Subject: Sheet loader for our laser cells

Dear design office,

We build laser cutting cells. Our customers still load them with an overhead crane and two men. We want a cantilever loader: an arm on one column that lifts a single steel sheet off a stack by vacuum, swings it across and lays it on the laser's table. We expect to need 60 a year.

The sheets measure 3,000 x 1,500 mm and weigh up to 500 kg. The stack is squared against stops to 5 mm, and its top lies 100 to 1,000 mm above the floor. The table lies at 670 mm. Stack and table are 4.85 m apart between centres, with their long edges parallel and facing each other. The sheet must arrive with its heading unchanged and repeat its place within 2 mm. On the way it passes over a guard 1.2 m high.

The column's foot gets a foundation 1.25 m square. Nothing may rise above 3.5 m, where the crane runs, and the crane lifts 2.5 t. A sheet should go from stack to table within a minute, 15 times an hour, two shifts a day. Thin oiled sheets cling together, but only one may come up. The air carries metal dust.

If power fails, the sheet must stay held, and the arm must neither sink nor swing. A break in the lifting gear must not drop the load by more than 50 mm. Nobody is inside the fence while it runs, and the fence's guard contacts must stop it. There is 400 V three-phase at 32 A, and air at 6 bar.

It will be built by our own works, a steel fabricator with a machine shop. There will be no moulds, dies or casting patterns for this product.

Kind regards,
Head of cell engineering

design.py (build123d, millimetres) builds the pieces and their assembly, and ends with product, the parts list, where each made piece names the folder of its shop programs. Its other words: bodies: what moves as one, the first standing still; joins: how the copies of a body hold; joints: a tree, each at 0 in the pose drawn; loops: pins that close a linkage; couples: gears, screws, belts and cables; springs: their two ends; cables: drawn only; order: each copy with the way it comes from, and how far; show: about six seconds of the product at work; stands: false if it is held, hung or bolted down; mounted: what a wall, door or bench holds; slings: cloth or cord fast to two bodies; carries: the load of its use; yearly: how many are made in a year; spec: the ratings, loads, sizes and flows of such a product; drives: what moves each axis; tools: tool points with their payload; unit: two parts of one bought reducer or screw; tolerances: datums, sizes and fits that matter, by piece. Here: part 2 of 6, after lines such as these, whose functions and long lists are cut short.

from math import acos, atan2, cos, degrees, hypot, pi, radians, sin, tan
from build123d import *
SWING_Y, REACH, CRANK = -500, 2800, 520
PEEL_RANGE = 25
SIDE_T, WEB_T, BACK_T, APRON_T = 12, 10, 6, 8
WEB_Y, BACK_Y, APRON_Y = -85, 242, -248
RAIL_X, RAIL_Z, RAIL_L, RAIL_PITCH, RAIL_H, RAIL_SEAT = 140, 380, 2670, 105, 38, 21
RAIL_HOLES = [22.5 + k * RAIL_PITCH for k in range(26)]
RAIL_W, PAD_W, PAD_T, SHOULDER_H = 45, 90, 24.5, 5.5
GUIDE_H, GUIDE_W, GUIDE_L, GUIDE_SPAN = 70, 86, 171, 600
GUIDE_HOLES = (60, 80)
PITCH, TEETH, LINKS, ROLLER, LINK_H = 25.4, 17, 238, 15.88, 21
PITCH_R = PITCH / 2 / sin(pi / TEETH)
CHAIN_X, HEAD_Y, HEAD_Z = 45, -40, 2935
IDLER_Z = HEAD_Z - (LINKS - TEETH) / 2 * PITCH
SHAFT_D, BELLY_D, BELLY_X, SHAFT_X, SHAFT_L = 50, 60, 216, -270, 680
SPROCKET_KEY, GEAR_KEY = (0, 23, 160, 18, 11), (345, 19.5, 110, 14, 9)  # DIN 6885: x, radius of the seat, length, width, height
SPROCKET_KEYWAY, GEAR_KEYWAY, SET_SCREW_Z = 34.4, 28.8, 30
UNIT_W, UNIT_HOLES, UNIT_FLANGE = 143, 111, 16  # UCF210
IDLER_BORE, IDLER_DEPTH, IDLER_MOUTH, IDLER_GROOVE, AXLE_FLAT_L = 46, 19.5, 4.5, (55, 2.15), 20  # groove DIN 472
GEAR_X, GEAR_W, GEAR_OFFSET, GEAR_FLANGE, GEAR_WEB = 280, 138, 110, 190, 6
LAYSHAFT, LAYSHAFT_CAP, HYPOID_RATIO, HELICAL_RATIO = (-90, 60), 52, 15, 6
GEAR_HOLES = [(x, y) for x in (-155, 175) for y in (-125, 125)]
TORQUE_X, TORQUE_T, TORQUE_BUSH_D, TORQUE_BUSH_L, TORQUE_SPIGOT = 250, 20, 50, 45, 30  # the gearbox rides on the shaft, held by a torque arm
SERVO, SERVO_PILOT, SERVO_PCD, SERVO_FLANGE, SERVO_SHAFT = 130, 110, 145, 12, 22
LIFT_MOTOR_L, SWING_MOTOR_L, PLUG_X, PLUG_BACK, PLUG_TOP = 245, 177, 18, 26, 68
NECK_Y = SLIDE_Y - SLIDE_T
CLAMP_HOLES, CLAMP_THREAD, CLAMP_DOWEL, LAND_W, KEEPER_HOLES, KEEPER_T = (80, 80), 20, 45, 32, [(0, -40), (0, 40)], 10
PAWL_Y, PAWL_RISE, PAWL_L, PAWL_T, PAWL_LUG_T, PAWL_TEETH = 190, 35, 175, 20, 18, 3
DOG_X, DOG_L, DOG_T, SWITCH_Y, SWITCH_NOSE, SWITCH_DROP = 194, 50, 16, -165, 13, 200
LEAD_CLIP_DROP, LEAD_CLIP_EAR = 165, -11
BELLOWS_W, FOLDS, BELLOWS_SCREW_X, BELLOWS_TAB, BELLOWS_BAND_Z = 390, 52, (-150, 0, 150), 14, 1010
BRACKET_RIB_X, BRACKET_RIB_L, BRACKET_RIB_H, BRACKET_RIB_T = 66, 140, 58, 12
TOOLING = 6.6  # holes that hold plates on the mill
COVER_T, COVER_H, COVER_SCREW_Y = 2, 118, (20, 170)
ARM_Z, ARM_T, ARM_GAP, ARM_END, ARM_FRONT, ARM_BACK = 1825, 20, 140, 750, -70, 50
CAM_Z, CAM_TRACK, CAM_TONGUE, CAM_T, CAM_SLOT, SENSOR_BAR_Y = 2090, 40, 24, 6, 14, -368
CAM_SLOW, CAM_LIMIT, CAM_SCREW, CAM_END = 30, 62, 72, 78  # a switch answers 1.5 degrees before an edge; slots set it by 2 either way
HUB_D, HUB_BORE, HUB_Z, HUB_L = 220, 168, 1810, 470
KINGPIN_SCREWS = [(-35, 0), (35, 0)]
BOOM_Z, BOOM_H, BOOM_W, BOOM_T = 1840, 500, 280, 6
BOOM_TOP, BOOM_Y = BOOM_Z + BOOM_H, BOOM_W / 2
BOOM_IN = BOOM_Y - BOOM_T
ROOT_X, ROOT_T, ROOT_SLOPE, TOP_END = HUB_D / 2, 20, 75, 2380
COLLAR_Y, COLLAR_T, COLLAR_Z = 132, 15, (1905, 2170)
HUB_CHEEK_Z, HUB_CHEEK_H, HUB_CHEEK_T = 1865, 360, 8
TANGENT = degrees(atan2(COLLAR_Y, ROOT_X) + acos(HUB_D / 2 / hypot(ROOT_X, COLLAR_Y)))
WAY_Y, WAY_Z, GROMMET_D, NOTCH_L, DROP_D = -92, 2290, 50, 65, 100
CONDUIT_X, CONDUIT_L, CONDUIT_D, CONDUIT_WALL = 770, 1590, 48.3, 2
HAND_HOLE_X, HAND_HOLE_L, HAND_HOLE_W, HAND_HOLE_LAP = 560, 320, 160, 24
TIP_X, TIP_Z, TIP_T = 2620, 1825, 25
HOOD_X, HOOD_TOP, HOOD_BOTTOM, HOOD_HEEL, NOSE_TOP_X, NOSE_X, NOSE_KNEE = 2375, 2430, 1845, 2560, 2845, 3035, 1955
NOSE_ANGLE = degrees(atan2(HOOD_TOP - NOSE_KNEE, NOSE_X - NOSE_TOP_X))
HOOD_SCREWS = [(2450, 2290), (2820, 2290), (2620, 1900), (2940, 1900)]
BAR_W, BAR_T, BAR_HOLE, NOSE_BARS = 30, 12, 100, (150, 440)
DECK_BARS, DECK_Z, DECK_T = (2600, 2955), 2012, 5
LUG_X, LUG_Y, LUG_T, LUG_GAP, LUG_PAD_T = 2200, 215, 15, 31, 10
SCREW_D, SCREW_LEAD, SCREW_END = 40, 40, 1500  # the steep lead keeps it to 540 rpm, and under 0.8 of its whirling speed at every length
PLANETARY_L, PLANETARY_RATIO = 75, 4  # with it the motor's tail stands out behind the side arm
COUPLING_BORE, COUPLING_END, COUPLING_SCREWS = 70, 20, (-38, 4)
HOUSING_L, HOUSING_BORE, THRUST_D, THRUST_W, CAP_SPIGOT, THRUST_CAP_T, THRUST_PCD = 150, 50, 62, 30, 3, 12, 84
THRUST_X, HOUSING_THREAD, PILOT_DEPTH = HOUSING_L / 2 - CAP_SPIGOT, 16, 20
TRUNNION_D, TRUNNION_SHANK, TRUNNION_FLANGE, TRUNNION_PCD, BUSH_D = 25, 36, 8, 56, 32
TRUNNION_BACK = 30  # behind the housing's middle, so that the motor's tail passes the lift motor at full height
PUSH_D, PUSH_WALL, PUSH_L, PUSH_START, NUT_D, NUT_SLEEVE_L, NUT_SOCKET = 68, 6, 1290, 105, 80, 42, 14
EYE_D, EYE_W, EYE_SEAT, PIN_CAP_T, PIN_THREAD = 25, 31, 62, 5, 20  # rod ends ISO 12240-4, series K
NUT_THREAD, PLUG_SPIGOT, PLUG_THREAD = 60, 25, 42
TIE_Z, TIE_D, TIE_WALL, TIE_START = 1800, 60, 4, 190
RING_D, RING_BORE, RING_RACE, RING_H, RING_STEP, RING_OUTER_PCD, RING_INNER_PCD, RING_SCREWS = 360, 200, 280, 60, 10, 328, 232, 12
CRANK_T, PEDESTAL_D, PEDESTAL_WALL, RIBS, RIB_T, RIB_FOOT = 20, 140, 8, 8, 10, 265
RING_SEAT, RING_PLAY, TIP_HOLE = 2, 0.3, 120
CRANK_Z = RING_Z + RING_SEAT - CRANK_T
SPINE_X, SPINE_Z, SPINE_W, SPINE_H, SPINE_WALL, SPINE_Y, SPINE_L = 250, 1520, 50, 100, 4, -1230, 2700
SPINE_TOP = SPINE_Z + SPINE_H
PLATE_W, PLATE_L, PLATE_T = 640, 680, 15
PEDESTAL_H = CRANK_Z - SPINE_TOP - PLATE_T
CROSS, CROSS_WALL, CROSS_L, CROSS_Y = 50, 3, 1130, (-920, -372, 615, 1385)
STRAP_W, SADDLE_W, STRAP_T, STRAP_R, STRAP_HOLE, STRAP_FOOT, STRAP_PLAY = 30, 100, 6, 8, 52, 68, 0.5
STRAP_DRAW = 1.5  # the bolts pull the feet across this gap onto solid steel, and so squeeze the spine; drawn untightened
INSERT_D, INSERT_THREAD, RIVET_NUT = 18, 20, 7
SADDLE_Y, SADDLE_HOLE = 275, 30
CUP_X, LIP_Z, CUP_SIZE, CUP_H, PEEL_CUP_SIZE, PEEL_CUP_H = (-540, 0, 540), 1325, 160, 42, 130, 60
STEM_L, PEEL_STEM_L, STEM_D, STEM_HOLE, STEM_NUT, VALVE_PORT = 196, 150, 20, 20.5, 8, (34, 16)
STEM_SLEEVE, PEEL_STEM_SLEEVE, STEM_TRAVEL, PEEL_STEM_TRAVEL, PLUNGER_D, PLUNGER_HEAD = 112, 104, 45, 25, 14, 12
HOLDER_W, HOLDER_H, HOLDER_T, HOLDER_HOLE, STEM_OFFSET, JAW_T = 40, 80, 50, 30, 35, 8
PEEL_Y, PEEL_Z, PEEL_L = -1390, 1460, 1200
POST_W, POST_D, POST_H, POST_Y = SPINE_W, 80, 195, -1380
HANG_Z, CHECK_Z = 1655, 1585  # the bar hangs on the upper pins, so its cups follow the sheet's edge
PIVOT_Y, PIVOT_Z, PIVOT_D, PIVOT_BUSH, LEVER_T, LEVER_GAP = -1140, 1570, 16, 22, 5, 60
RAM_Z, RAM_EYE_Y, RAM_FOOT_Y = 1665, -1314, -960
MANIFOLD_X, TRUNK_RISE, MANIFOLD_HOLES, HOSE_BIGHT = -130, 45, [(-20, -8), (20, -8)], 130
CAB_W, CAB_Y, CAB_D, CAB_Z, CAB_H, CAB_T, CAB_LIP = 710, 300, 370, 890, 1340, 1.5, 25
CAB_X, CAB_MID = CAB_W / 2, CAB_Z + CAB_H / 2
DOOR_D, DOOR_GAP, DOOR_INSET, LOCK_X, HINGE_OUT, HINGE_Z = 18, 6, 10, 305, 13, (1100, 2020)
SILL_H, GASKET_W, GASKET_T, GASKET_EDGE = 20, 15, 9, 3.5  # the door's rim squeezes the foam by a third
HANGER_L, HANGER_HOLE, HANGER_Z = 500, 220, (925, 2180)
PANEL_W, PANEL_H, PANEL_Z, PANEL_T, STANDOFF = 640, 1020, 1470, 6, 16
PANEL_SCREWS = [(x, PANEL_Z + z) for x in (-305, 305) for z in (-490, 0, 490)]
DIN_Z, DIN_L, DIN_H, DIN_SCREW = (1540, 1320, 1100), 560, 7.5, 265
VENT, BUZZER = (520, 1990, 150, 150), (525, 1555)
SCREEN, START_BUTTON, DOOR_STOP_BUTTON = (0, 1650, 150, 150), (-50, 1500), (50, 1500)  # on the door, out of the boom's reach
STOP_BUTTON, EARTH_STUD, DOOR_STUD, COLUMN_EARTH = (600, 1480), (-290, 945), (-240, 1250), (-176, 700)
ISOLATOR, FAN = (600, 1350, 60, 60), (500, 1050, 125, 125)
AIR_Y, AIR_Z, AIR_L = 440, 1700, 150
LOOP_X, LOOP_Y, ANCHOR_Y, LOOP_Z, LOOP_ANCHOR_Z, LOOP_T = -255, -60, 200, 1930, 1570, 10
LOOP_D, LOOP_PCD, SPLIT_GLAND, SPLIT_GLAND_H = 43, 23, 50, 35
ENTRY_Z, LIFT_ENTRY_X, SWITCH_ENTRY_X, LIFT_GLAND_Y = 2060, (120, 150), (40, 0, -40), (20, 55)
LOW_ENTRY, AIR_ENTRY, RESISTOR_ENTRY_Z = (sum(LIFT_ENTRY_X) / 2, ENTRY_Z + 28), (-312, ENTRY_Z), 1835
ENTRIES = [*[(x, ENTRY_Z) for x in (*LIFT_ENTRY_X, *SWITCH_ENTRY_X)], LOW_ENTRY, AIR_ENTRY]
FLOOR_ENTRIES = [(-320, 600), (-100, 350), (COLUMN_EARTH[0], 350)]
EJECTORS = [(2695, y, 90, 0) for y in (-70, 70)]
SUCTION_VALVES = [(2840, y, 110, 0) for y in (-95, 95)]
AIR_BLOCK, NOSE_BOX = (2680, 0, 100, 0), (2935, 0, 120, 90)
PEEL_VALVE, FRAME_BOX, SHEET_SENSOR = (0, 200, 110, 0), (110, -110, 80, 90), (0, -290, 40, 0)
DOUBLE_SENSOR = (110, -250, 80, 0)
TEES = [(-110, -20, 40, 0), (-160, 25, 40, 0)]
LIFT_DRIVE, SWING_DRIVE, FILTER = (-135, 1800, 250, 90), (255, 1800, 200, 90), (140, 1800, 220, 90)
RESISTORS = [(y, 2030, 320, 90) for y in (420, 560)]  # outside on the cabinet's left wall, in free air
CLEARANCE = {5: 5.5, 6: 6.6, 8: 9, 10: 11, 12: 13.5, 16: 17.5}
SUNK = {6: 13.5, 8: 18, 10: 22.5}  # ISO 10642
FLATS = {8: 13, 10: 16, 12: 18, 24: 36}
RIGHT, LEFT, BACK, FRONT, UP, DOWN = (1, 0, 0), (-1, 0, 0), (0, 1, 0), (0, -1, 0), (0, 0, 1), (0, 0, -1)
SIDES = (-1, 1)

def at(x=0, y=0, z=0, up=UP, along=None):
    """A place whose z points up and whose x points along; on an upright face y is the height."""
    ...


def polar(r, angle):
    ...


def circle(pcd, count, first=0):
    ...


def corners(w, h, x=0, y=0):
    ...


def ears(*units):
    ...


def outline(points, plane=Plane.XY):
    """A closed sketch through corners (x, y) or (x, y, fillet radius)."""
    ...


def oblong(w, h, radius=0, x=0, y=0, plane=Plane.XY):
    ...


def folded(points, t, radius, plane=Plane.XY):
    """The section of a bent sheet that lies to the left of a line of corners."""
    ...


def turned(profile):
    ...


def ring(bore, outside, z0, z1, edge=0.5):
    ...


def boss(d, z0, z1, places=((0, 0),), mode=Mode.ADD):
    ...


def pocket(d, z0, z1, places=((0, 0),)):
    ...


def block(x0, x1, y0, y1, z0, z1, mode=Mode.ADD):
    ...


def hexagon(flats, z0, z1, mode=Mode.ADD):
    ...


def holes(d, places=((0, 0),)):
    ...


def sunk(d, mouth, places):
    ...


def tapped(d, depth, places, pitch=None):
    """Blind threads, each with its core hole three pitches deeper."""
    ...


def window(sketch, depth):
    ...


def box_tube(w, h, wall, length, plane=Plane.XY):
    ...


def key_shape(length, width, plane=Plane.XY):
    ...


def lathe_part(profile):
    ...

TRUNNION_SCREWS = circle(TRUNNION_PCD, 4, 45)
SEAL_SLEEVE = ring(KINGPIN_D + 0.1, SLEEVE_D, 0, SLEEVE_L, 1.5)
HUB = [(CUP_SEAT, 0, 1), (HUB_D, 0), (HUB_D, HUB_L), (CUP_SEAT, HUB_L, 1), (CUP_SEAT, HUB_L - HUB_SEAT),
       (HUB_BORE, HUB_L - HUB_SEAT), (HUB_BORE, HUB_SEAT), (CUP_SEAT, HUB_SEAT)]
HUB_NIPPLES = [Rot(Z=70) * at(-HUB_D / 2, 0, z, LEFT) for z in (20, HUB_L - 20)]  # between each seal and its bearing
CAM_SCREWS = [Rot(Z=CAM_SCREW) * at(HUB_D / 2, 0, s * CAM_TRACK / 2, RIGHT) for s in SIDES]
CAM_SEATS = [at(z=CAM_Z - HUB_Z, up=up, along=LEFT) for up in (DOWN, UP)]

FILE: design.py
def make_kingpin_keeper():  # its tail lies between the ribs
    with BuildPart() as keeper:
        extrude(oblong(2 * BRACKET_RIB_X - 2, 170, 8, 0, 50), KEEPER_T)
        holes(CLEARANCE[10], KINGPIN_SCREWS)
    return keeper.part


def make_seal_sleeve():
    return lathe_part(SEAL_SLEEVE)


def make_boom_hub():
    with BuildPart() as hub:
        turned(HUB)
        tapped(6, 12, [cam * screw for cam in CAM_SEATS for screw in CAM_SCREWS])
        pocket(8, -HUB_D / 2, 0, HUB_NIPPLES)  # M8 x 1
    return hub.part


def make_swing_cam():  # its tongue covers the slow-down switch, and its head the limit switch
    with BuildPart() as cam:
        for start, height in ((CAM_SLOW, CAM_TONGUE), (CAM_LIMIT, CAM_TONGUE + 2 * CAM_TRACK)):
            extrude(outline([(0, 0), polar(HUB_D, start), polar(HUB_D, CAM_END)]), height / 2, both=True)
        boss(HUB_D + 2 * CAM_T, -HUB_L, HUB_L, mode=Mode.INTERSECT)
        holes(HUB_D)
        for screw in CAM_SCREWS:
            window(key_shape(CAM_SLOT, CLEARANCE[6], Plane(screw * at(z=-1))), CAM_T + 2)
    return cam.part


# Boom

def make_boom_side():
    front = NOSE_X - 3
    with BuildPart() as side:
        extrude(outline([(ROOT_X, BOOM_Z), (front, BOOM_Z), (front, NOSE_KNEE), (NOSE_TOP_X + 32, BOOM_TOP),
                         (ROOT_X + ROOT_SLOPE, BOOM_TOP, 20), (ROOT_X, BOOM_TOP - ROOT_SLOPE)]), BOOM_T)
        holes(6, HOOD_SCREWS)
    return side.part


NOTCH = Location((ROOT_X, WAY_Y, BOOM_TOP - ROOT_SLOPE), (0, -45, 0))
HAND_HOLE_SCREWS = [(HAND_HOLE_X + x, s * (HAND_HOLE_W + HAND_HOLE_LAP) / 2) for x in (-150, 0, 150) for s in SIDES]


def make_boom_top():
    with BuildPart() as top:
        extrude(folded([(TOP_END, BOOM_TOP), (ROOT_X + ROOT_SLOPE, BOOM_TOP), (ROOT_X, BOOM_TOP - ROOT_SLOPE)], BOOM_T, 14, Plane.XZ), BOOM_IN, both=True)
        window(oblong(2 * NOTCH_L, GROMMET_D, 10, plane=Plane(NOTCH)), -BOOM_T)  # cable way
        window(oblong(HAND_HOLE_L, HAND_HOLE_W, 60, HAND_HOLE_X, plane=Plane.XY.offset(BOOM_TOP)), -BOOM_T)
        pocket(6, BOOM_TOP - BOOM_T, BOOM_TOP, HAND_HOLE_SCREWS)
    return top.part


def make_hand_hole_cover():
    with BuildPart() as cover:
        extrude(oblong(HAND_HOLE_L + 2 * HAND_HOLE_LAP, HAND_HOLE_W + 2 * HAND_HOLE_LAP, 12, HAND_HOLE_X), COVER_T)
        holes(CLEARANCE[6], HAND_HOLE_SCREWS)
    return cover.part


def make_boom_conduit():  # hose and multicore are pushed through it from the hand hole to the nose
    return round_tube(CONDUIT_D, CONDUIT_WALL, CONDUIT_L)


def make_boom_bottom():
    with BuildPart() as bottom:
        extrude(oblong(TIP_X - ROOT_X, 2 * BOOM_IN, x=(TIP_X + ROOT_X) / 2), BOOM_T)
    return bottom.part


def make_root_plate():
    height = BOOM_H - ROOT_SLOPE - BOOM_T - 4.3
    with BuildPart() as plate:
        extrude(oblong(2 * BOOM_IN, height, y=height / 2), ROOT_T)
    return plate.part


def make_hub_collar():
    start, end = polar(HUB_D / 2, 25), polar(HUB_D / 2, TANGENT - 25)
    foot = Vector(polar(HUB_D / 2, TANGENT)) + Vector(polar(HUB_D / 2 * sin(radians(25)), TANGENT - 90))
    with BuildPart() as collar:
        extrude(outline([start, (ROOT_X, start[1]), (ROOT_X, COLLAR_Y), (foot.X, foot.Y), end]), COLLAR_T)
        holes(HUB_D)
    return collar.part


def make_hub_cheek():
    with BuildPart() as cheek:
        extrude(oblong(COLLAR_Y, HUB_CHEEK_H), HUB_CHEEK_T)
    return cheek.part


def make_boom_bulkhead():
    with BuildPart() as plate:
        extrude(oblong(2 * BOOM_IN, BOOM_H - 2 * BOOM_T, 15, 0, BOOM_Z + BOOM_H / 2), BOOM_T)
        window(oblong(160, 320, 50, 0, BOOM_Z + 230), BOOM_T)
        holes(GROMMET_D, [(WAY_Y, WAY_Z)])
    return plate.part


TIP_TOOLING, CRANK_TOOLING = corners(370, 220, 25), corners(180, 80, 330)


def make_tip_plate():
    front = NOSE_X - 3
    with BuildPart() as plate:
        extrude(oblong(front - TIP_X, 2 * BOOM_IN, x=(front + TIP_X) / 2 - REACH), TIP_T)
        holes(TIP_HOLE)
        holes(TOOLING, TIP_TOOLING)
        pocket(RING_RACE + RING_PLAY, TIP_T - RING_SEAT, TIP_T)
        holes(CLEARANCE[12], circle(RING_INNER_PCD, RING_SCREWS, 15))
    return plate.part


def make_boom_bar():
    with BuildPart() as bar:
        extrude(oblong(BAR_W, 2 * BOOM_IN), BAR_T)
        holes(6, [(0, s * BAR_HOLE) for s in SIDES])
    return bar.part


def make_lug_pad():
    with BuildPart() as pad:
        extrude(oblong(170, 120, 5), LUG_PAD_T)
    return pad.part


def make_boom_lug():
    foot = BOOM_Y + LUG_PAD_T - LUG_Y
    with BuildPart() as lug:
        extrude(outline([(-55, foot), (50, foot), (32, 35, 25), (-32, 35, 25)]), LUG_T)
        holes(EYE_D)
    return lug.part


def make_hood_side():
    with BuildPart() as side:
        extrude(outline([(HOOD_X, HOOD_TOP), (HOOD_X, BOOM_TOP), (HOOD_HEEL, HOOD_BOTTOM), (NOSE_X, HOOD_BOTTOM),
                         (NOSE_X, NOSE_KNEE), (NOSE_TOP_X, HOOD_TOP)]), COVER_T)
        holes(7.5, HOOD_SCREWS)
    return side.part


def make_hood_roof():
    with BuildPart() as roof:
        extrude(folded([(NOSE_TOP_X - 3, HOOD_TOP), (HOOD_X, HOOD_TOP), (HOOD_X, BOOM_TOP + 1)], COVER_T, 3, Plane.XZ), BOOM_Y, both=True)
    return roof.part


NOSE = Location((NOSE_TOP_X, 0, HOOD_TOP), (0, NOSE_ANGLE, 0))
NOSE_SCREWS = [NOSE * at(x, s * BAR_HOLE) for x in NOSE_BARS for s in SIDES]


def make_nose_cover():
    with BuildPart() as cover:
        extrude(folded([(NOSE_X, HOOD_BOTTOM), (NOSE_X, NOSE_KNEE), (NOSE_TOP_X, HOOD_TOP)], COVER_T, 3, Plane.XZ), BOOM_Y - 1, both=True)
        pocket(7.5, -5, 5, NOSE_SCREWS)
    return cover.part


DECK_SCREWS = [(x, s * BAR_HOLE) for x in DECK_BARS for s in SIDES]
DECK_EARS = ears(*EJECTORS, *SUCTION_VALVES, AIR_BLOCK, NOSE_BOX)


def make_valve_deck():
    with BuildPart() as deck:
        extrude(oblong(380, 256, 8, sum(DECK_BARS) / 2), DECK_T)
        holes(DROP_D, [(REACH, 0)])
        holes(7.5, DECK_SCREWS)
        holes(5, DECK_EARS)
    return deck.part


# Swing actuator and tie rod

SERVO_SCREWS, THRUST_SCREWS = circle(SERVO_PCD, 4, 45), circle(THRUST_PCD, 4, 45)
PIN_SHOULDER = ARM_T + 1.2
TRUNNION_END = [(76, -TRUNNION_FLANGE, 0.5), (76, 0, 0.5), (TRUNNION_SHANK - 0.03, 0), (TRUNNION_SHANK - 0.03, PIN_SHOULDER, 0.5),
                (TRUNNION_D - 0.03, PIN_SHOULDER), (TRUNNION_D - 0.03, PIN_SHOULDER + 20, 1), (0, PIN_SHOULDER + 20)]
TRUNNION_PIN = [(0, -TRUNNION_FLANGE), *TRUNNION_END]
EYE_TOP = TIE_Z + EYE_W / 2 - ARM_Z
ANCHOR_PIN = [(0, EYE_TOP - 30), (EYE_D - 0.03, EYE_TOP - 30, 1), (EYE_D - 0.03, EYE_TOP), (32, EYE_TOP), (32, -TRUNNION_FLANGE), *TRUNNION_END]
EYE_RISE = TIE_Z - EYE_W / 2 - CRANK_Z - CRANK_T
CRANK_PIN = [(13, -19), (EYE_D - 0.03, -19, 1), (EYE_D - 0.03, 0), (34, 0, 0.3), (34, EYE_RISE, 0.3),
             (EYE_D - 0.03, EYE_RISE), (EYE_D - 0.03, EYE_RISE + 30, 1), (13, EYE_RISE + 30)]
LUG_GRIP, CATCH_GRIP = LUG_GAP + 2 * LUG_T, PAWL_T + 2 * PAWL_LUG_T + 1.5
# The lug pin ends short of its cap, so that the bolt clamps the rod end's ball between the lugs
LUG_PIN, CATCH_PIN = ([(0, -6), (36, -6, 1), (36, 0, 0.3), (EYE_D - play, 0), (EYE_D - play, length, 1), (0, length)]
                      for play, length in ((0.03, LUG_GRIP - 1), (0.06, CATCH_GRIP)))
PIN_CAP = ring(13, 33, 0, PIN_CAP_T)
EYE_WASHER = [(36.7, 0), (58, 0, 0.3), (58, 4.47, 0.3), (36.7, 4.47)]  # a pair keeps the ball nut's torque from rolling the rod end
CAP_GAP = 0.6  # the cap presses the bearings, not the housing
THRUST_CAP = [(54, -CAP_SPIGOT, 0.3), (THRUST_D - 0.1, -CAP_SPIGOT, 0.5), (THRUST_D - 0.1, CAP_GAP), (104, CAP_GAP, 0.5),
              (104, THRUST_CAP_T, 1), (42, THRUST_CAP_T, 0.5), (42, 9), (52, 9), (52, 1), (54, 0)]
NUT_SLEEVE = [(NUT_THREAD, 0), (NUT_D, 0, 0.5), (NUT_D, NUT_SLEEVE_L, 1), (PUSH_D + 0.3, NUT_SLEEVE_L, 0.5), (PUSH_D + 0.3, NUT_SLEEVE_L - NUT_SOCKET),
              (NUT_THREAD, NUT_SLEEVE_L - NUT_SOCKET)]
SCREW_GUIDE = ring(25.03, PUSH_D - 2 * PUSH_WALL - 0.2, 0, 24.7, 1)  # runs in the push tube's honed bore, 340 or more from the nut


def plug_profile(tube, wall, length):
    spigot = tube - 2 * wall - 0.4
    return [(0, 0), (40, 0, 1), (40, length - 16), (tube, length - 6), (tube, length),
          (spigot, length), (spigot, length + PLUG_SPIGOT, 1.5), (0, length + PLUG_SPIGOT)]


TIE_PLUG = plug_profile(TIE_D, TIE_WALL, TIE_START - EYE_SEAT)
PUSH_PLUG, PLUG_SCREW = plug_profile(PUSH_D, PUSH_WALL, PUSH_START - EYE_SEAT), at(z=14, up=FRONT)


def make_screw_housing():
    end = HOUSING_L / 2
    with BuildPart() as housing:
        Box(SERVO, SERVO, HOUSING_L)
        holes(HOUSING_BORE)
        pocket(THRUST_D, THRUST_X - THRUST_W, end)
        pocket(COUPLING_BORE, -end, COUPLING_END)
        pocket(SERVO_PILOT, -end, PILOT_DEPTH - end)  # 130 servo flange
        holes(BUSH_D, [at(z=-TRUNNION_BACK, up=BACK)])
        mouths = [e for e in housing.edges().filter_by(GeomType.CIRCLE) if abs(e.arc_center.Z) > end - 1 or abs(e.arc_center.Y) > SERVO / 2 - 1]
        chamfer(mouths, 0.5)
        pocket(20, 0, SERVO, [at(0, 0, z, LEFT) for z in COUPLING_SCREWS])  # M20 x 1.5, for the coupling's clamp screws
        tapped(8, HOUSING_THREAD, [at(x, y, end) for x, y in THRUST_SCREWS] + [at(x, y, -end, DOWN) for x, y in SERVO_SCREWS])
    return housing.part


def make_thrust_cap():
    with BuildPart() as cap:
        turned(THRUST_CAP)
        holes(CLEARANCE[8], THRUST_SCREWS)
    return cap.part


def flanged_pin(profile):
    turned(profile)
    sunk(CLEARANCE[6], SUNK[6], [at(x, y, -TRUNNION_FLANGE, DOWN) for x, y in TRUNNION_SCREWS])


def make_trunnion_pin():
    with BuildPart() as pin:
        flanged_pin(TRUNNION_PIN)
    return pin.part


def make_anchor_pin():
    with BuildPart() as pin:
        flanged_pin(ANCHOR_PIN)
        tapped(12, PIN_THREAD, [at(z=ANCHOR_PIN[0][1], up=DOWN)])
    return pin.part


def make_crank_pin():
    return lathe_part(CRANK_PIN)


def headed_pin(profile):
    with BuildPart() as pin:
        turned(profile)
        tapped(12, PIN_THREAD, [at(z=profile[-1][1])])
    return pin.part


def make_lug_pin():
    return headed_pin(LUG_PIN)


def make_catch_pin():
    return headed_pin(CATCH_PIN)


def make_eye_washer():
    return lathe_part(EYE_WASHER)


def make_pin_cap():
    return lathe_part(PIN_CAP)


def round_tube(d, wall, length):
    with BuildPart() as tube:
        with BuildSketch():
            Circle(d / 2)
            Circle(d / 2 - wall, mode=Mode.SUBTRACT)
        extrude(amount=length)
    return tube.part


def vented_tube(d, wall, length):
    with BuildPart() as tube:
        add(round_tube(d, wall, length))
        pocket(5, 0, d, [at(z=60, up=FRONT)])  # vent
    return tube.part


def make_push_tube():
    return vented_tube(PUSH_D, PUSH_WALL, PUSH_L)


def make_tie_rod():
    return vented_tube(TIE_D, TIE_WALL, REACH - 2 * TIE_START)


def tube_plug(profile):
    with BuildPart() as plug:
        turned(profile)
        tapped(24, PLUG_THREAD, [at(up=DOWN)], 2)
    return plug.part


def make_tie_rod_insert():
    return tube_plug(TIE_PLUG)


def make_push_tube_end():
    with BuildPart() as plug:
        add(tube_plug(PUSH_PLUG))
        pocket(8, 0, PUSH_D, [PLUG_SCREW])
    return plug.part


def make_nut_sleeve():  # M60 x 2 for the ball nut's nose
    with BuildPart() as sleeve:
        turned(NUT_SLEEVE)
        pocket(8, 0, NUT_D, [PLUG_SCREW])
    return sleeve.part


def make_screw_guide():
    return lathe_part(SCREW_GUIDE)


# Pedestal and cup frame

def make_crank_plate():
    big, small = RING_D / 2 + 5, 45
    angle = degrees(acos((big - small) / CRANK))
    (x0, y0), (x1, y1) = polar(big, angle), polar(small, angle)
    with BuildPart() as plate:
        with BuildSketch():
            with BuildLine():
                ThreePointArc((x0, y0), (-big, 0), (x0, -y0))
                Line((x0, -y0), (CRANK + x1, -y1))
                ThreePointArc((CRANK + x1, -y1), (CRANK + small, 0), (CRANK + x1, y1))
                Line((CRANK + x1, y1), (x0, y0))
            make_face()
        extrude(amount=CRANK_T)
        holes(DROP_D)
        holes(TOOLING, CRANK_TOOLING)
        pocket(RING_D + RING_PLAY, CRANK_T - RING_SEAT, CRANK_T)
        holes(12, circle(RING_OUTER_PCD, RING_SCREWS))
        holes(EYE_D, [(CRANK, 0)])
    return plate.part


def make_crank_rib():
    with BuildPart() as rib:
        extrude(outline([(190, 0), (190, -28), (CRANK - 50, -14), (CRANK - 40, 0)]), RIB_T)
    return rib.part


def make_pedestal_tube():
    return round_tube(PEDESTAL_D, PEDESTAL_WALL, PEDESTAL_H)


def make_pedestal_rib():
    with BuildPart() as rib:
        extrude(outline([(PEDESTAL_D / 2, 0), (RIB_FOOT, 0), (RIB_FOOT, 10), (RING_D / 2 + 4, PEDESTAL_H), (PEDESTAL_D / 2, PEDESTAL_H)]), RIB_T)
        holes(54, [(160, 60)])
    return rib.part


SADDLES = corners(2 * SPINE_X, 2 * SADDLE_Y)
SADDLE_SCREWS = [p for saddle in SADDLES for p in corners(2 * STRAP_HOLE, 2 * SADDLE_HOLE, *saddle)]
FRAME_EARS = ears(PEEL_VALVE, FRAME_BOX, SHEET_SENSOR, DOUBLE_SENSOR, *TEES)


def make_frame_plate():
    with BuildPart() as plate:
        extrude(oblong(PLATE_W, PLATE_L, 15), PLATE_T)
        holes(DROP_D)
        window(oblong(HOSE_BIGHT + 35, 42, 15, HOSE_BIGHT / 2 - 7, CROSS_Y[1] + CROSS / 2 + STEM_OFFSET + 5), PLATE_T)  # a cup's valve rises through it
        holes(10, SADDLE_SCREWS)
        holes(5, [(x, -y) for x, y in FRAME_EARS])
    return plate.part


def make_spine():
    with BuildPart() as spine:
        box_tube(SPINE_W, SPINE_H, SPINE_WALL, SPINE_L)
        holes(PIVOT_BUSH, [at(z=PIVOT_Y - SPINE_Y, up=RIGHT)])
    return spine.part


STRAP_X = [s * SPINE_X + k * STRAP_HOLE for s in SIDES for k in SIDES]


def cross_tube(length):
    box_tube(CROSS, CROSS, CROSS_WALL, length, Plane.YZ.offset(-length / 2))
    pocket(RIVET_NUT, 0, CROSS, [at(MANIFOLD_X + x, 0, z, BACK) for x, z in MANIFOLD_HOLES])


def make_cross_arm():
    with BuildPart() as arm:
        cross_tube(CROSS_L)
        holes(INSERT_D, [(x, 0) for x in STRAP_X])
    return arm.part


def make_tube_boss():  # welded through both walls and dressed flush
    with BuildPart() as insert:
        boss(INSERT_D, -CROSS, 0)
        tapped(10, INSERT_THREAD, [at()])
    return insert.part


def make_peel_bar():
    with BuildPart() as bar:
        cross_tube(PEEL_L)
        holes(STEM_HOLE, [(x, 0) for x in CUP_X])
    return bar.part


STRAP_IN, STRAP_H = SPINE_W / 2 + STRAP_PLAY, SPINE_H - STRAP_DRAW


def hat(width, spots):
    line = [(-STRAP_FOOT, 0), (-STRAP_IN, 0), (-STRAP_IN, STRAP_H), (STRAP_IN, STRAP_H), (STRAP_IN, 0), (STRAP_FOOT, 0)]
    with BuildPart() as strap:
        extrude(folded(line, STRAP_T, STRAP_R, Plane.XZ), width / 2, both=True)
        holes(CLEARANCE[10], spots)
    return strap.part


def make_arm_strap():
    return hat(STRAP_W, [(s * STRAP_HOLE, 0) for s in SIDES])


def make_spine_saddle():
    return hat(SADDLE_W, corners(2 * STRAP_HOLE, 2 * SADDLE_HOLE))


HOLDER_SCREWS = [(0, s * HOLDER_HOLE) for s in SIDES]


def make_stem_holder():
    with BuildPart() as holder:
        extrude(oblong(HOLDER_W, HOLDER_H), HOLDER_T)
        holes(STEM_HOLE, [at(z=STEM_OFFSET, up=BACK)])
        tapped(8, 16, [at(x, y, 0, DOWN) for x, y in HOLDER_SCREWS])
    return holder.part


def make_holder_plate():
    with BuildPart() as plate:
        extrude(oblong(HOLDER_W, HOLDER_H + 4, 4), JAW_T)
        holes(CLEARANCE[8], HOLDER_SCREWS)
    return plate.part


POST_Z = PEEL_Z + CROSS / 2


def make_peel_post():
    with BuildPart() as post:
        box_tube(POST_W, POST_D, CROSS_WALL, POST_H)
        holes(PIVOT_BUSH, [at(0, PEEL_Y - POST_Y, HANG_Z - POST_Z, RIGHT)])
        holes(PIVOT_D, [at(0, PEEL_Y - POST_Y, CHECK_Z - POST_Z, RIGHT)])
    return post.part


def make_peel_lever():
    front, hang = POST_Y - POST_D / 2 - PIVOT_Y, (PEEL_Y - PIVOT_Y, HANG_Z - PIVOT_Z)
    with BuildSketch() as slot:
        with BuildLine(mode=Mode.PRIVATE):
            arc = CenterArc(hang, HANG_Z - CHECK_Z, -89.8, PEEL_RANGE - 0.4)
        SlotArc(arc, PIVOT_D + 0.6)
    with BuildPart() as lever:
        extrude(outline([(front, -25, 5), (24, -25, 18), (24, 16, 12), (-162, 122, 20), (front + 25, 122, 15), (front, 90, 15)]), LEVER_T)
        sunk(PIVOT_D, PIVOT_D + 1, [(0, 0, LEVER_T), (*hang, LEVER_T), (RAM_EYE_Y - PIVOT_Y, RAM_Z - PIVOT_Z, LEVER_T)])
        window(slot.sketch, LEVER_T)  # its ends stop the hanging bar
    return lever.part


def make_cylinder_lug():  # for the ISO 15552 MP2 clevis of a 63 bore
    with BuildPart() as lug:
        extrude(oblong(40, 30), RAM_Z - SPINE_TOP + 16)
        sunk(PIVOT_D, PIVOT_D + 1, [at(20, 0, RAM_Z - SPINE_TOP, RIGHT)])
    return lug.part


PEEL_GRIP = LEVER_GAP + 2 * LEVER_T
CLIP_Z, CLIP_GROOVE = PEEL_GRIP + 0.8, (12, 1.35)  # DIN 6799
PEEL_PIN = [(0, -4), (22, -4, 0.5), (22, 0, 0.3), (PIVOT_D - 0.08, 0), (PIVOT_D - 0.08, PEEL_GRIP + 6, 1), (0, PEEL_GRIP + 6)]
PEEL_BUSH = [(PIVOT_D, -4.5, 0.3), (30, -4.5, 0.3), (30, 0, 0.3), (PIVOT_BUSH + 0.04, 0), (PIVOT_BUSH + 0.04, 10, 0.7), (PIVOT_D, 10, 0.3)]


def make_peel_pin():
    with BuildPart() as pin:
        turned(PEEL_PIN)
        pocket(PIVOT_D + 2, CLIP_Z, CLIP_Z + CLIP_GROOVE[1])
        boss(CLIP_GROOVE[0], CLIP_Z, CLIP_Z + CLIP_GROOVE[1])
    return pin.part


def make_peel_bush():
    return lathe_part(PEEL_BUSH)


# Cabinet

HANGER_BOLTS = [(s * HANGER_HOLE, z) for s in SIDES for z in HANGER_Z]
WALL_SCREWS = [at(-CAB_X, y, z, LEFT) for y, z in ears((AIR_Y, AIR_Z, AIR_L, 0), (*ISOLATOR[:3], 0), *RESISTORS)]
RESISTOR_ENTRIES = [at(-CAB_X, unit[0], RESISTOR_ENTRY_Z, LEFT) for unit in RESISTORS]
SCREEN_EARS = ears((*SCREEN[:3], 0))


def make_cabinet_shell():
    rear = CAB_Y + CAB_D
    line = [(CAB_LIP - CAB_X, rear), (-CAB_X, rear), (-CAB_X, CAB_Y), (CAB_X, CAB_Y), (CAB_X, rear), (CAB_X - CAB_LIP, rear)]
    with BuildPart() as shell:
        extrude(folded(line, CAB_T, 2, Plane.XY.offset(CAB_Z)), CAB_H)
        for d, spots in ((12, HANGER_BOLTS), (8.7, PANEL_SCREWS), (20.5, ENTRIES), (SPLIT_GLAND + 0.5, [(LOOP_X, ENTRY_Z)]), (6, [EARTH_STUD])):
            pocket(d, 0, CAB_T, [at(x, CAB_Y, z, BACK) for x, z in spots])
        for x, (y, z, w, h) in ((CAB_X - CAB_T, VENT), (-CAB_X, ISOLATOR), (-CAB_X, FAN)):
            window(oblong(w + 0.6, h + 0.6, 1, y, z, Plane.YZ.offset(x)), CAB_T)
        pocket(22.5, -CAB_T, 0, [at(CAB_X, *BUZZER, RIGHT), at(-CAB_X, *STOP_BUTTON, LEFT)])
        pocket(20.5, -CAB_T, 0, RESISTOR_ENTRIES)
        pocket(6.4, -CAB_T, 0, WALL_SCREWS)
    return shell.part


def make_cabinet_roof():
    with BuildPart() as roof:
        extrude(oblong(CAB_W, CAB_D, 3.5, 0, CAB_Y + CAB_D / 2), CAB_T)
    return roof.part


def make_cabinet_floor():
    with BuildPart() as floor:
        add(make_cabinet_roof())
        holes(20.5, FLOOR_ENTRIES)
    return floor.part


def make_cabinet_sill():
    with BuildPart() as sill:
        extrude(oblong(CAB_W - 2 * CAB_LIP, SILL_H, y=SILL_H / 2), CAB_T)
    return sill.part


def make_cabinet_door():
    x, y, relief = CAB_X - DOOR_INSET, CAB_H / 2 - DOOR_INSET, 5
    with BuildPart() as door:
        extrude(folded([(-x, DOOR_D), (-x, 0), (x, 0), (x, DOOR_D)], CAB_T, 2, Plane.XZ), y - relief, both=True)
        extrude(folded([(-y, DOOR_D), (-y, 0), (y, 0), (y, DOOR_D)], CAB_T, 2, Plane.YZ), x - relief, both=True)
        window(oblong(SCREEN[2] + 0.6, SCREEN[3] + 0.6, 1, SCREEN[0], SCREEN[1] - CAB_MID), CAB_T)
        for d, spots in ((22.5, [(LOCK_X, CAB_MID), START_BUTTON, DOOR_STOP_BUTTON]), (6.4, SCREEN_EARS), (6, [DOOR_STUD])):
            holes(d, [(x, z - CAB_MID) for x, z in spots])
    return door.part


PANEL_EARS = ears(LIFT_DRIVE, SWING_DRIVE, FILTER)
DIN_SCREWS = [(s * DIN_SCREW, z) for z in DIN_Z for s in SIDES]


def make_mounting_plate():
    with BuildPart() as plate:
        extrude(oblong(PANEL_W, PANEL_H, 5, 0, PANEL_Z), PANEL_T)
        holes(7.5, PANEL_SCREWS)
        holes(5, PANEL_EARS + DIN_SCREWS)
    return plate.part


# Standard parts

def make_cap_screw(d, length):  # ISO 4762
    head, key = {5: (8.5, 4), 6: (10, 5), 8: (13, 6), 10: (16, 8), 12: (18, 10), 14: (21, 12), 16: (24, 14)}[d]
    with BuildPart() as screw:
        turned([(0, -length), (d, -length, 0.6), (d, 0), (head, 0), (head, d, d / 10), (0, d)])
        hexagon(key, 0.45 * d, d, Mode.SUBTRACT)
    return screw.part


def make_hex_bolt(d, length):  # ISO 4017
    with BuildPart() as bolt:
        turned([(0, -length), (d, -length, 0.6), (d, 0), (0, 0)])
        hexagon(FLATS[d], 0, {8: 5.3, 10: 6.4, 12: 7.5}[d])
    return bolt.part


def make_button_screw(length):  # ISO 7380 M6
    with BuildPart() as screw:
        turned([(0, -length), (6, -length, 0.6), (6, 0), (10.5, 0), (10.5, 0.5), (9.5, 1.3), (4.6, 3.3), (0, 3.3)])
        hexagon(3.9, 1.3, 3.3, Mode.SUBTRACT)
    return screw.part


def make_sunk_screw(d, length):  # ISO 10642
    with BuildPart() as screw:
        turned([(0, -length), (d, -length, 0.6), (d, -0.62 * d), (2.24 * d, 0), (0, 0)])
        hexagon({6: 4, 8: 5, 10: 6}[d], -0.44 * d, 0, Mode.SUBTRACT)
    return screw.part


def make_set_screw(length):  # ISO 4026 M8
    with BuildPart() as screw:
        turned([(0, -length), (8, -length, 0.6), (8, 0), (0, 0)])
        hexagon(4, -min(4.7, length / 2), 0, Mode.SUBTRACT)
    return screw.part


def make_nut(d, flats, height):
    with BuildPart() as nut:
        hexagon(flats, 0, height)
        holes(d)
    return nut.part


def make_lock_nut(d):  # ISO 7040
    height, top = {8: (6.8, 9.2), 10: (8.4, 11.4), 12: (10.8, 14.4)}[d]
    with BuildPart() as nut:
        hexagon(FLATS[d], 0, height)
        boss(FLATS[d] - 2, height, top)
        holes(d)
    return nut.part


def make_slotted_nut(d, outside, height):
    with BuildPart() as nut:
        turned([(d, 0), (outside, 0, 3), (outside, height, 1), (d, height)])
        with PolarLocations(outside / 2, 4):
            Box(outside / 12, outside / 10, 2 * height, mode=Mode.SUBTRACT)
    return nut.part


def make_ring(bore, outside, width):
    return lathe_part([(bore, 0), (outside, 0), (outside, width), (bore, width)])


def make_clinch_nut():
    return lathe_part([(5, -0.9), (6.4, -0.9), (6.4, 0), (8.7, 0), (8.7, 2), (5, 2)])


def make_key(length, width, height):
    with BuildPart() as key:
        extrude(key_shape(length, width), height)
    return key.part


def make_dowel(d, length):  # ISO 2338
    return lathe_part([(0, 0), (d, 0, d / 10), (d, length, d / 10), (0, length)])


def make_e_clip(groove):  # DIN 6799
    outside, t, gap = {6: (12, 0.7, 5.1), 12: (23, 1.3, 10.2)}[groove]
    with BuildPart() as clip:
        boss(outside, 0, t)
        holes(groove)
        window(oblong(groove, gap, x=groove / 2), t)
    return clip.part


def make_circlip():  # DIN 472, 52 x 2
    with BuildPart() as clip:
        boss(IDLER_GROOVE[0], 0, 2)
        holes(47, [(0.7, 0)])
        window(oblong(20, 12, x=25), 2)
    return clip.part


def make_trunnion_bush():
    return lathe_part([(TRUNNION_D, -16.5), (BUSH_D, -16.5, 0.5), (BUSH_D, 0), (39, 0), (39, 3.5), (TRUNNION_D, 3.5, 0.5)])


def make_buffer(d, height, stud):
    return lathe_part([(0, -16), (stud, -16, 0.6), (stud, 0), (d, 0), (d, height, 3), (0, height)])


def make_gland():
    with BuildPart() as gland:
        turned([(0, -10), (20, -10, 0.6), (20, 0), (22, 0), (22, 22, 3), (0, 22)])
        hexagon(24, 0, 14)
        holes(12.4)
    return gland.part


def make_split_gland():  # its halves and its slit insert close round lines that have their plugs on; one piece
    with BuildPart() as gland:
        turned([(0, -20), (SPLIT_GLAND, -20, 0.6), (SPLIT_GLAND, 0), (56, 0), (56, SPLIT_GLAND_H, 3), (0, SPLIT_GLAND_H)])
        hexagon(58, 0, 14)
        holes(38)
    return gland.part


def make_lead_clip():
    with BuildPart() as clip:
        boss(8, -6, 6, [at(z=4, up=BACK)])
        block(LEAD_CLIP_EAR - 6, 0, -6, 6, 0, 2)
        holes(6.1, [at(z=4, up=BACK)])
        holes(CLEARANCE[5], [(LEAD_CLIP_EAR, 0)])
    return clip.part


def make_conduit_bush():
    bore = CONDUIT_D - 2 * CONDUIT_WALL
    return lathe_part([(bore - 4, -12), (bore, -12, 0.6), (bore, 0), (CONDUIT_D, 0), (CONDUIT_D, 4, 1), (bore - 4, 4, 2)])


def make_blanking_plug():
    with BuildPart() as plug:
        turned([(0, -8), (20, -8, 0.6), (20, 0), (24, 0), (24, 3, 1), (0, 3)])
        hexagon(8, -2, 3, Mode.SUBTRACT)
    return plug.part


def make_grease_nipple():  # DIN 71412 A
    with BuildPart() as nipple:
        turned([(0, -5.5), (8, -5.5, 0.6), (8, 0), (5, 0), (5, 5.5), (6.5, 7), (4.5, 9.5), (0, 9.5)])
        hexagon(9, 0, 3)
    return nipple.part


def make_proximity_switch():
    with BuildPart() as switch:
        turned([(0, -SWITCH_NOSE), (18, -SWITCH_NOSE, 0.6), (18, 34), (15, 34), (15, 53, 2), (0, 53)])
        hexagon(24, 0, 4)
        boss(12, 0, 20, [at(z=45, up=RIGHT)])
    return switch.part


def make_grommet(hole, wall):
    bore, lip = hole - 6, hole + 4
    return lathe_part([(bore, -3), (lip, -3, 1), (lip, 0), (hole, 0), (hole, wall), (lip, wall), (lip, wall + 3, 1), (bore, wall + 3)])


def make_edge_trim():
    with BuildPart() as trim:
        extrude(oblong(2 * NOTCH_L, GROMMET_D, 10), -BOOM_T)
        for z in (-BOOM_T - 2, 0):
            extrude(oblong(2 * NOTCH_L + 12, GROMMET_D + 12, 16, plane=Plane.XY.offset(z)), 2)
        window(oblong(2 * NOTCH_L - 6, GROMMET_D - 6, 7, plane=Plane.XY.offset(2)), -BOOM_T - 4)
        block(-2 * NOTCH_L, 8, -GROMMET_D, GROMMET_D, -BOOM_T - 2, 2, Mode.SUBTRACT)
    return trim.part


def make_tube_cap(w, h, wall):
    with BuildPart() as cap:
        extrude(oblong(w, h, 2 * wall), 4)
        extrude(oblong(w - 2 * wall, h - 2 * wall, wall), -12)
        window(oblong(w - 2 * wall - 4, h - 2 * wall - 4, 1), -12)
    return cap.part


# Bought guides and drives

def rail_section(play=0):
    side, waist = RAIL_W / 2 + play, 17 + play
    half = [(side, 0), (side, 14), (waist, 19), (waist, 23), (side, 28), (side, RAIL_H + play)]
    return outline(half + [(-x, z) for x, z in half[::-1]], Plane.XZ)


def make_guide_rail():
    with BuildPart() as rail:
        extrude(rail_section(), -RAIL_L)
        holes(14, [(0, y) for y in RAIL_HOLES])
        pocket(20, RAIL_SEAT, RAIL_H, [(0, y) for y in RAIL_HOLES])
    return rail.part


def make_guide_block():
    with BuildPart() as guide:
        extrude(oblong(GUIDE_W, 129, plane=Plane.XY.offset(GUIDE_H)), -60)
        extrude(oblong(GUIDE_W - 2, GUIDE_L, plane=Plane.XY.offset(GUIDE_H - 10)), -50)
        extrude(rail_section(0.03), GUIDE_L, both=True, mode=Mode.SUBTRACT)
        pocket(12, GUIDE_H - 17, GUIDE_H, corners(*GUIDE_HOLES))
    return guide.part


def make_chain():
    span = HEAD_Z - IDLER_Z
    half = [(-PITCH_R, span / 2 - k * PITCH) for k in range(1, (LINKS - TEETH) // 2 + 1)]
    half += [(-x, span / 2 + y) for x, y in circle(2 * PITCH_R, TEETH)[:TEETH // 2 + 1]]
    with BuildPart() as chain:
        with BuildSketch(Plane.XY.offset(8.5), Plane.XY.offset(-16)):
            SlotCenterToCenter(span, 2 * PITCH_R + LINK_H, rotation=90)
            SlotCenterToCenter(span, 2 * PITCH_R - LINK_H, rotation=90, mode=Mode.SUBTRACT)
        extrude(amount=7.5)
        boss(ROLLER, -8.5, 8.5, half + [(-x, -y) for x, y in half])
    return chain.part

def make_flange_unit():  # UCF210 housing
    with BuildPart() as unit:
        extrude(oblong(UNIT_W, UNIT_W, 16), UNIT_FLANGE)
        boss(112, 0, 40)
        holes(70.1)
        pocket(80.1, 9.9, 34.1)
        holes(16, corners(UNIT_HOLES, UNIT_HOLES))
    return unit.part


INSERT_SCREWS = [Rot(Z=angle) * at(SHAFT_D / 2, 0, 46, RIGHT) for angle in (30, 150)]


def make_flange_insert():
    with BuildPart() as insert:
        turned([(SHAFT_D, 3), (63, 3), (63, 10), (80, 10), (80, 34), (63, 34), (63, 54), (SHAFT_D, 54)])
        pocket(8, -1, 8, INSERT_SCREWS)
    return insert.part


GEAR_INPUT = at(-GEAR_OFFSET, -GEAR_FLANGE, GEAR_W / 2, BACK, UP)
SHAFT_END = SHAFT_X + SHAFT_L - GEAR_X
# Diameter, from, to: a hypoid pinion drives the layshaft's crown wheel, and the layshaft's helical pinion the output's wheel
GEAR_PINION, GEAR_LAYSHAFT, GEAR_WHEEL = [(36, 6, 175), (50, 70, 90), (24, 175, 212)], [(31, 8, 120), (130, 81.1, 97)], [(185, 20, 50)]


def make_gearbox():
    rear = [(200, -150, 12), (200, -100, 12), (170, -80, 20), (185, 0, 150), (170, 80, 20), (200, 100, 12), (200, 150, 12)]
    with BuildPart() as gearbox:
        extrude(outline([(-175, 150, 12), (-175, -150, 12), *rear]), GEAR_W)
        window(oblong(290, 220, 40, 10, 0, Plane.XY.offset(GEAR_W)), -10)
        boss(190, 0, GEAR_W)
        with Locations((0, 0, GEAR_W - 7)):
            with PolarLocations(130, 4, 38):
                Box(90, 12, 8)
        boss(60, 0, GEAR_W + 3, [LAYSHAFT])
        boss(100, 0, 50, [GEAR_INPUT])
        extrude(oblong(SERVO, SERVO, 10, plane=Plane(GEAR_INPUT)), 16)
        boss(96, 0, GEAR_W + 7)
        holes(70.1)
        holes(CLEARANCE[12], GEAR_HOLES)
        pocket(LAYSHAFT_CAP, GEAR_W - 3, GEAR_W + 3, [LAYSHAFT])
        pocket(SERVO_PILOT, 0, 6, [GEAR_INPUT])
        for place, steps in ((at(), GEAR_WHEEL), (at(*LAYSHAFT), GEAR_LAYSHAFT), (GEAR_INPUT, GEAR_PINION)):
            for d, z0, z1 in steps:
                pocket(d + (0.1 if z1 - z0 > 50 else 1), z0 - 0.1, z1 + 0.1, [place])
        pocket(8, 0, 16, [GEAR_INPUT * at(x, y) for x, y in SERVO_SCREWS])
    return gearbox.part


def make_gearbox_output():
    with BuildPart() as output:
        boss(70, -3, GEAR_W + 7)
        boss(*GEAR_WHEEL[0])
        pocket(SHAFT_D, -3, SHAFT_END)
        pocket(SHAFT_D, SHAFT_END + GEAR_WEB, GEAR_W + 7)
        holes(CLEARANCE[12])  # its retaining disc is bolted to the shaft's end
        block(0, GEAR_KEYWAY, -GEAR_KEY[3] / 2, GEAR_KEY[3] / 2, -3, SHAFT_END, Mode.SUBTRACT)
    return output.part


def make_gearbox_layshaft():
    with BuildPart() as shaft:
        for step in GEAR_LAYSHAFT:
            boss(*step)
    return shaft.part


def servo_bore(z0, z1):
    pocket(SERVO_SHAFT, z0, z1)
    block(0, 13.8, -3, 3, z0, z1, Mode.SUBTRACT)


def make_gearbox_input():
    with BuildPart() as pinion:
        for step in GEAR_PINION:
            boss(*step)
        servo_bore(6, 58)
    return pinion.part


def make_torque_bush():
    end = TORQUE_BUSH_L / 2
    return lathe_part([(EYE_D, -end), (33, -end), (33, 3 - end), (TORQUE_BUSH_D, 3 - end, 0.6), (TORQUE_BUSH_D, end - 3, 0.6), (33, end - 3), (33, end), (EYE_D, end)])


def make_planetary_housing():
    with BuildPart() as housing:
        extrude(oblong(SERVO, SERVO, 10), -PLANETARY_L)
        boss(SERVO_PILOT - 0.03, 0, PILOT_DEPTH - 1)
        holes(CLEARANCE[8], SERVO_SCREWS)
        holes(SERVO_SHAFT + 0.1)
        pocket(SERVO_PILOT, -PLANETARY_L, 6 - PLANETARY_L)
        pocket(40.1, -PLANETARY_L, 0)
        pocket(51, -40.1, -29.9)
        pocket(81, -16.1, 8.1)
    return housing.part


def make_planetary_input():
    with BuildPart() as sun:
        turned([(0, 8 - PLANETARY_L), (40, 8 - PLANETARY_L), (40, -40), (50, -40), (50, -30), (40, -30), (40, -17), (24, -17), (24, 0), (0, 0)])
        servo_bore(-PLANETARY_L, 55.5 - PLANETARY_L)
    return sun.part


def make_planetary_output():
    with BuildPart() as carrier:
        turned([(0, 0.2), (24.2, 0.2), (24.2, -16), (80, -16), (80, 8), (SERVO_SHAFT, 8), (SERVO_SHAFT, 55, 1), (0, 55)])
        block(0, 13.5, -3, 3, 24, 52)
    return carrier.part


def make_servo_stator(length):
    with BuildPart() as motor:
        extrude(oblong(SERVO, SERVO, 10), 52 - length)
        for x, y in corners(SERVO, SERVO):
            window(oblong(48, 48, 8, x, y, Plane.XY.offset(-SERVO_FLANGE)), -length)
        extrude(oblong(96, 96, 18), -length)
        boss(SERVO_PILOT - 0.03, 0, 5)
        boss(26, 0, PLUG_TOP, [at(s * PLUG_X, 0, PLUG_BACK - length, BACK) for s in SIDES])
        holes(CLEARANCE[8], SERVO_SCREWS)
        pocket(SERVO_SHAFT + 0.1, -30, 5)
        pocket(79, 89.9 - length, -24.9)
    return motor.part


def make_servo_rotor(length):
    with BuildPart() as rotor:
        turned([(0, 90 - length), (78, 90 - length), (78, -25), (SERVO_SHAFT, -25), (SERVO_SHAFT, 55, 1), (0, 55)])
        block(0, 13.5, -3, 3, 14, 52)
    return rotor.part


def make_ball_screw():
    with BuildPart() as screw:
        turned([(0, -12), (SERVO_SHAFT, -12, 1), (SERVO_SHAFT, 22), (30, 22, 1), (30, THRUST_X), (SCREW_D, THRUST_X),
                (SCREW_D, SCREW_END), (25, SCREW_END), (25, SCREW_END + 25, 1), (0, SCREW_END + 25)])
        block(0, 13.5, -3, 3, -9, 17)
        pocket(12, SCREW_END + 3, SCREW_END + 25)
    return screw.part


NUT_NIPPLE, RING_NIPPLE = at(0, -NUT_D / 2, -22, FRONT), Rot(Z=165) * at(RING_D / 2, 0, 30, RIGHT)


def make_ball_nut():
    with BuildPart() as nut:
        turned([(SCREW_D + 0.06, -84), (NUT_D, -84, 2), (NUT_D, 0), (NUT_THREAD, 0), (NUT_THREAD, 24, 1), (SCREW_D + 0.06, 24)])
        pocket(8, -7, 0, [NUT_NIPPLE])
    return nut.part


def make_coupling():
    with BuildPart() as coupling:
        turned([(0, -50), (66, -50, 1), (66, -22), (60, -22), (60, -10), (66, -10), (66, 18, 1), (0, 18)])
        servo_bore(-50, 18)
    return coupling.part


def make_rod_end():
    with BuildPart() as eye:
        boss(60, -11, 11)
        boss(22, 0, 38, [at(up=RIGHT)])
        boss(24, 38, 94, [at(up=RIGHT)])
        holes(36.6)
        pocket(42.06, -8.03, 8.03)
    return eye.part


def make_rod_end_ball():
    return lathe_part([(EYE_D, -EYE_W / 2), (30, -EYE_W / 2), (36.5, -11.2), (36.5, -8), (42, -8),
                       (42, 8), (36.5, 8), (36.5, 11.2), (30, EYE_W / 2), (EYE_D, EYE_W / 2)])


def make_outer_ring():
    top = RING_H - RING_STEP
    with BuildPart() as outer:
        turned(ring(RING_RACE + 0.1, RING_D, 0, top, 1))
        pocket(RING_RACE + 12.1, 21.95, 38.05)
        holes(CLEARANCE[12], circle(RING_OUTER_PCD, RING_SCREWS))
        pocket(20, top - 13, top, circle(RING_OUTER_PCD, RING_SCREWS))
        pocket(8, -7, 0, [RING_NIPPLE])
    return outer.part


def make_inner_ring():
    with BuildPart() as inner:
        turned(ring(RING_BORE, RING_RACE, RING_STEP, RING_H, 1))
        turned(ring(RING_BORE + 20, RING_RACE + 12, 22, 38))
        pocket(12, RING_H - 26, RING_H, circle(RING_INNER_PCD, RING_SCREWS, 15))
    return inner.part


BELLOWS_SCREWS = [at(x, APRON_Y, -BELLOWS_TAB, FRONT) for x in BELLOWS_SCREW_X]


def make_bellows(length, band=None):
    """A pleated way cover; z runs from its screwed end to the hook-and-loop strip on the neck."""
    front, back, frame = APRON_Y + 2, NECK_Y - 4, 2
    pleats = [(back - 3 if k % 2 == 0 else front + APRON_T, 1 + k * (length - 2) / (2 * FOLDS)) for k in range(2 * FOLDS + 1)]
    x = BELLOWS_W / 2
    with BuildPart() as bellows:
        extrude(outline(pleats + [(y + 1.2, z) for y, z in pleats[::-1]], Plane.YZ.offset(-x)), BELLOWS_W)
        block(-x, x, APRON_Y + APRON_T, back, 0, frame)
        block(-x, x, APRON_Y + APRON_T, APRON_Y + APRON_T + 8, -24, 0)
        block(-x, x, front, back, length - frame, length)
        if band:
            block(-x, x, APRON_Y + APRON_T + 1, back, band - 6, band + 6)
        pocket(6, -APRON_T - 8, 0, BELLOWS_SCREWS)
    return bellows.part


# Bought vacuum and air parts

G38, G14 = 16.66, 13.16  # ISO 228 pipe threads


def make_suction_cup():
    return lathe_part([(CUP_SIZE - 8, 0), (CUP_SIZE, 0), (CUP_SIZE, 3), (118, 22), (108, 33), (40, 35), (32, CUP_H),
                       (G38, CUP_H), (G38, CUP_H - 14), (8, CUP_H - 14), (8, 12), (110, 12)])


def make_bellows_cup():
    d = PEEL_CUP_SIZE
    return lathe_part([(d - 8, 0), (d, 0), (d, 4), (d - 28, 20), (d, 32), (d, 37), (d - 22, 52), (40, 54), (32, PEEL_CUP_H), (G38, PEEL_CUP_H),
                       (G38, PEEL_CUP_H - 14), (8, PEEL_CUP_H - 14), (8, 42), (d - 26, 42), (d - 14, 35), (d - 42, 20)])


def make_stem_sleeve(length):
    """A level compensator's threaded sleeve, from its top down; the spring lies inside it."""
    return lathe_part(ring(PLUNGER_D + 0.06, STEM_D, -length, 0, 0.3))


def make_stem_plunger(length, sleeve, travel):
    """Its hollow plunger, from the cup's top up: it hangs by its head, and rises until its shoulder meets the sleeve."""
    top = length - PLUNGER_HEAD
    shoulder = top - sleeve - travel
    with BuildPart() as plunger:
        turned([(0, -10), (G38, -10, 0.6), (G38, 0), (18, 0), (18, shoulder), (PLUNGER_D, shoulder), (PLUNGER_D, top),
                (18, top), (18, length), (G14, length), (G14, length - 9), (0, length - 9)])
        hexagon(22, 0, 8)
        holes(8)
    return plunger.part


def make_cup_valve():
    port = [at(z=VALVE_PORT[1], up=RIGHT)]
    with BuildPart() as valve:
        turned([(0, -8), (G14, -8, 0.6), (G14, 0), (24, 0), (24, 28, 2), (10, 28), (10, 32), (0, 32)])
        boss(16, 0, VALVE_PORT[0], port)
        block(-12, 12, -4, 4, 32, 42)
        pocket(6, -8, VALVE_PORT[1])
        pocket(8, -4, VALVE_PORT[0], port)
    return valve.part
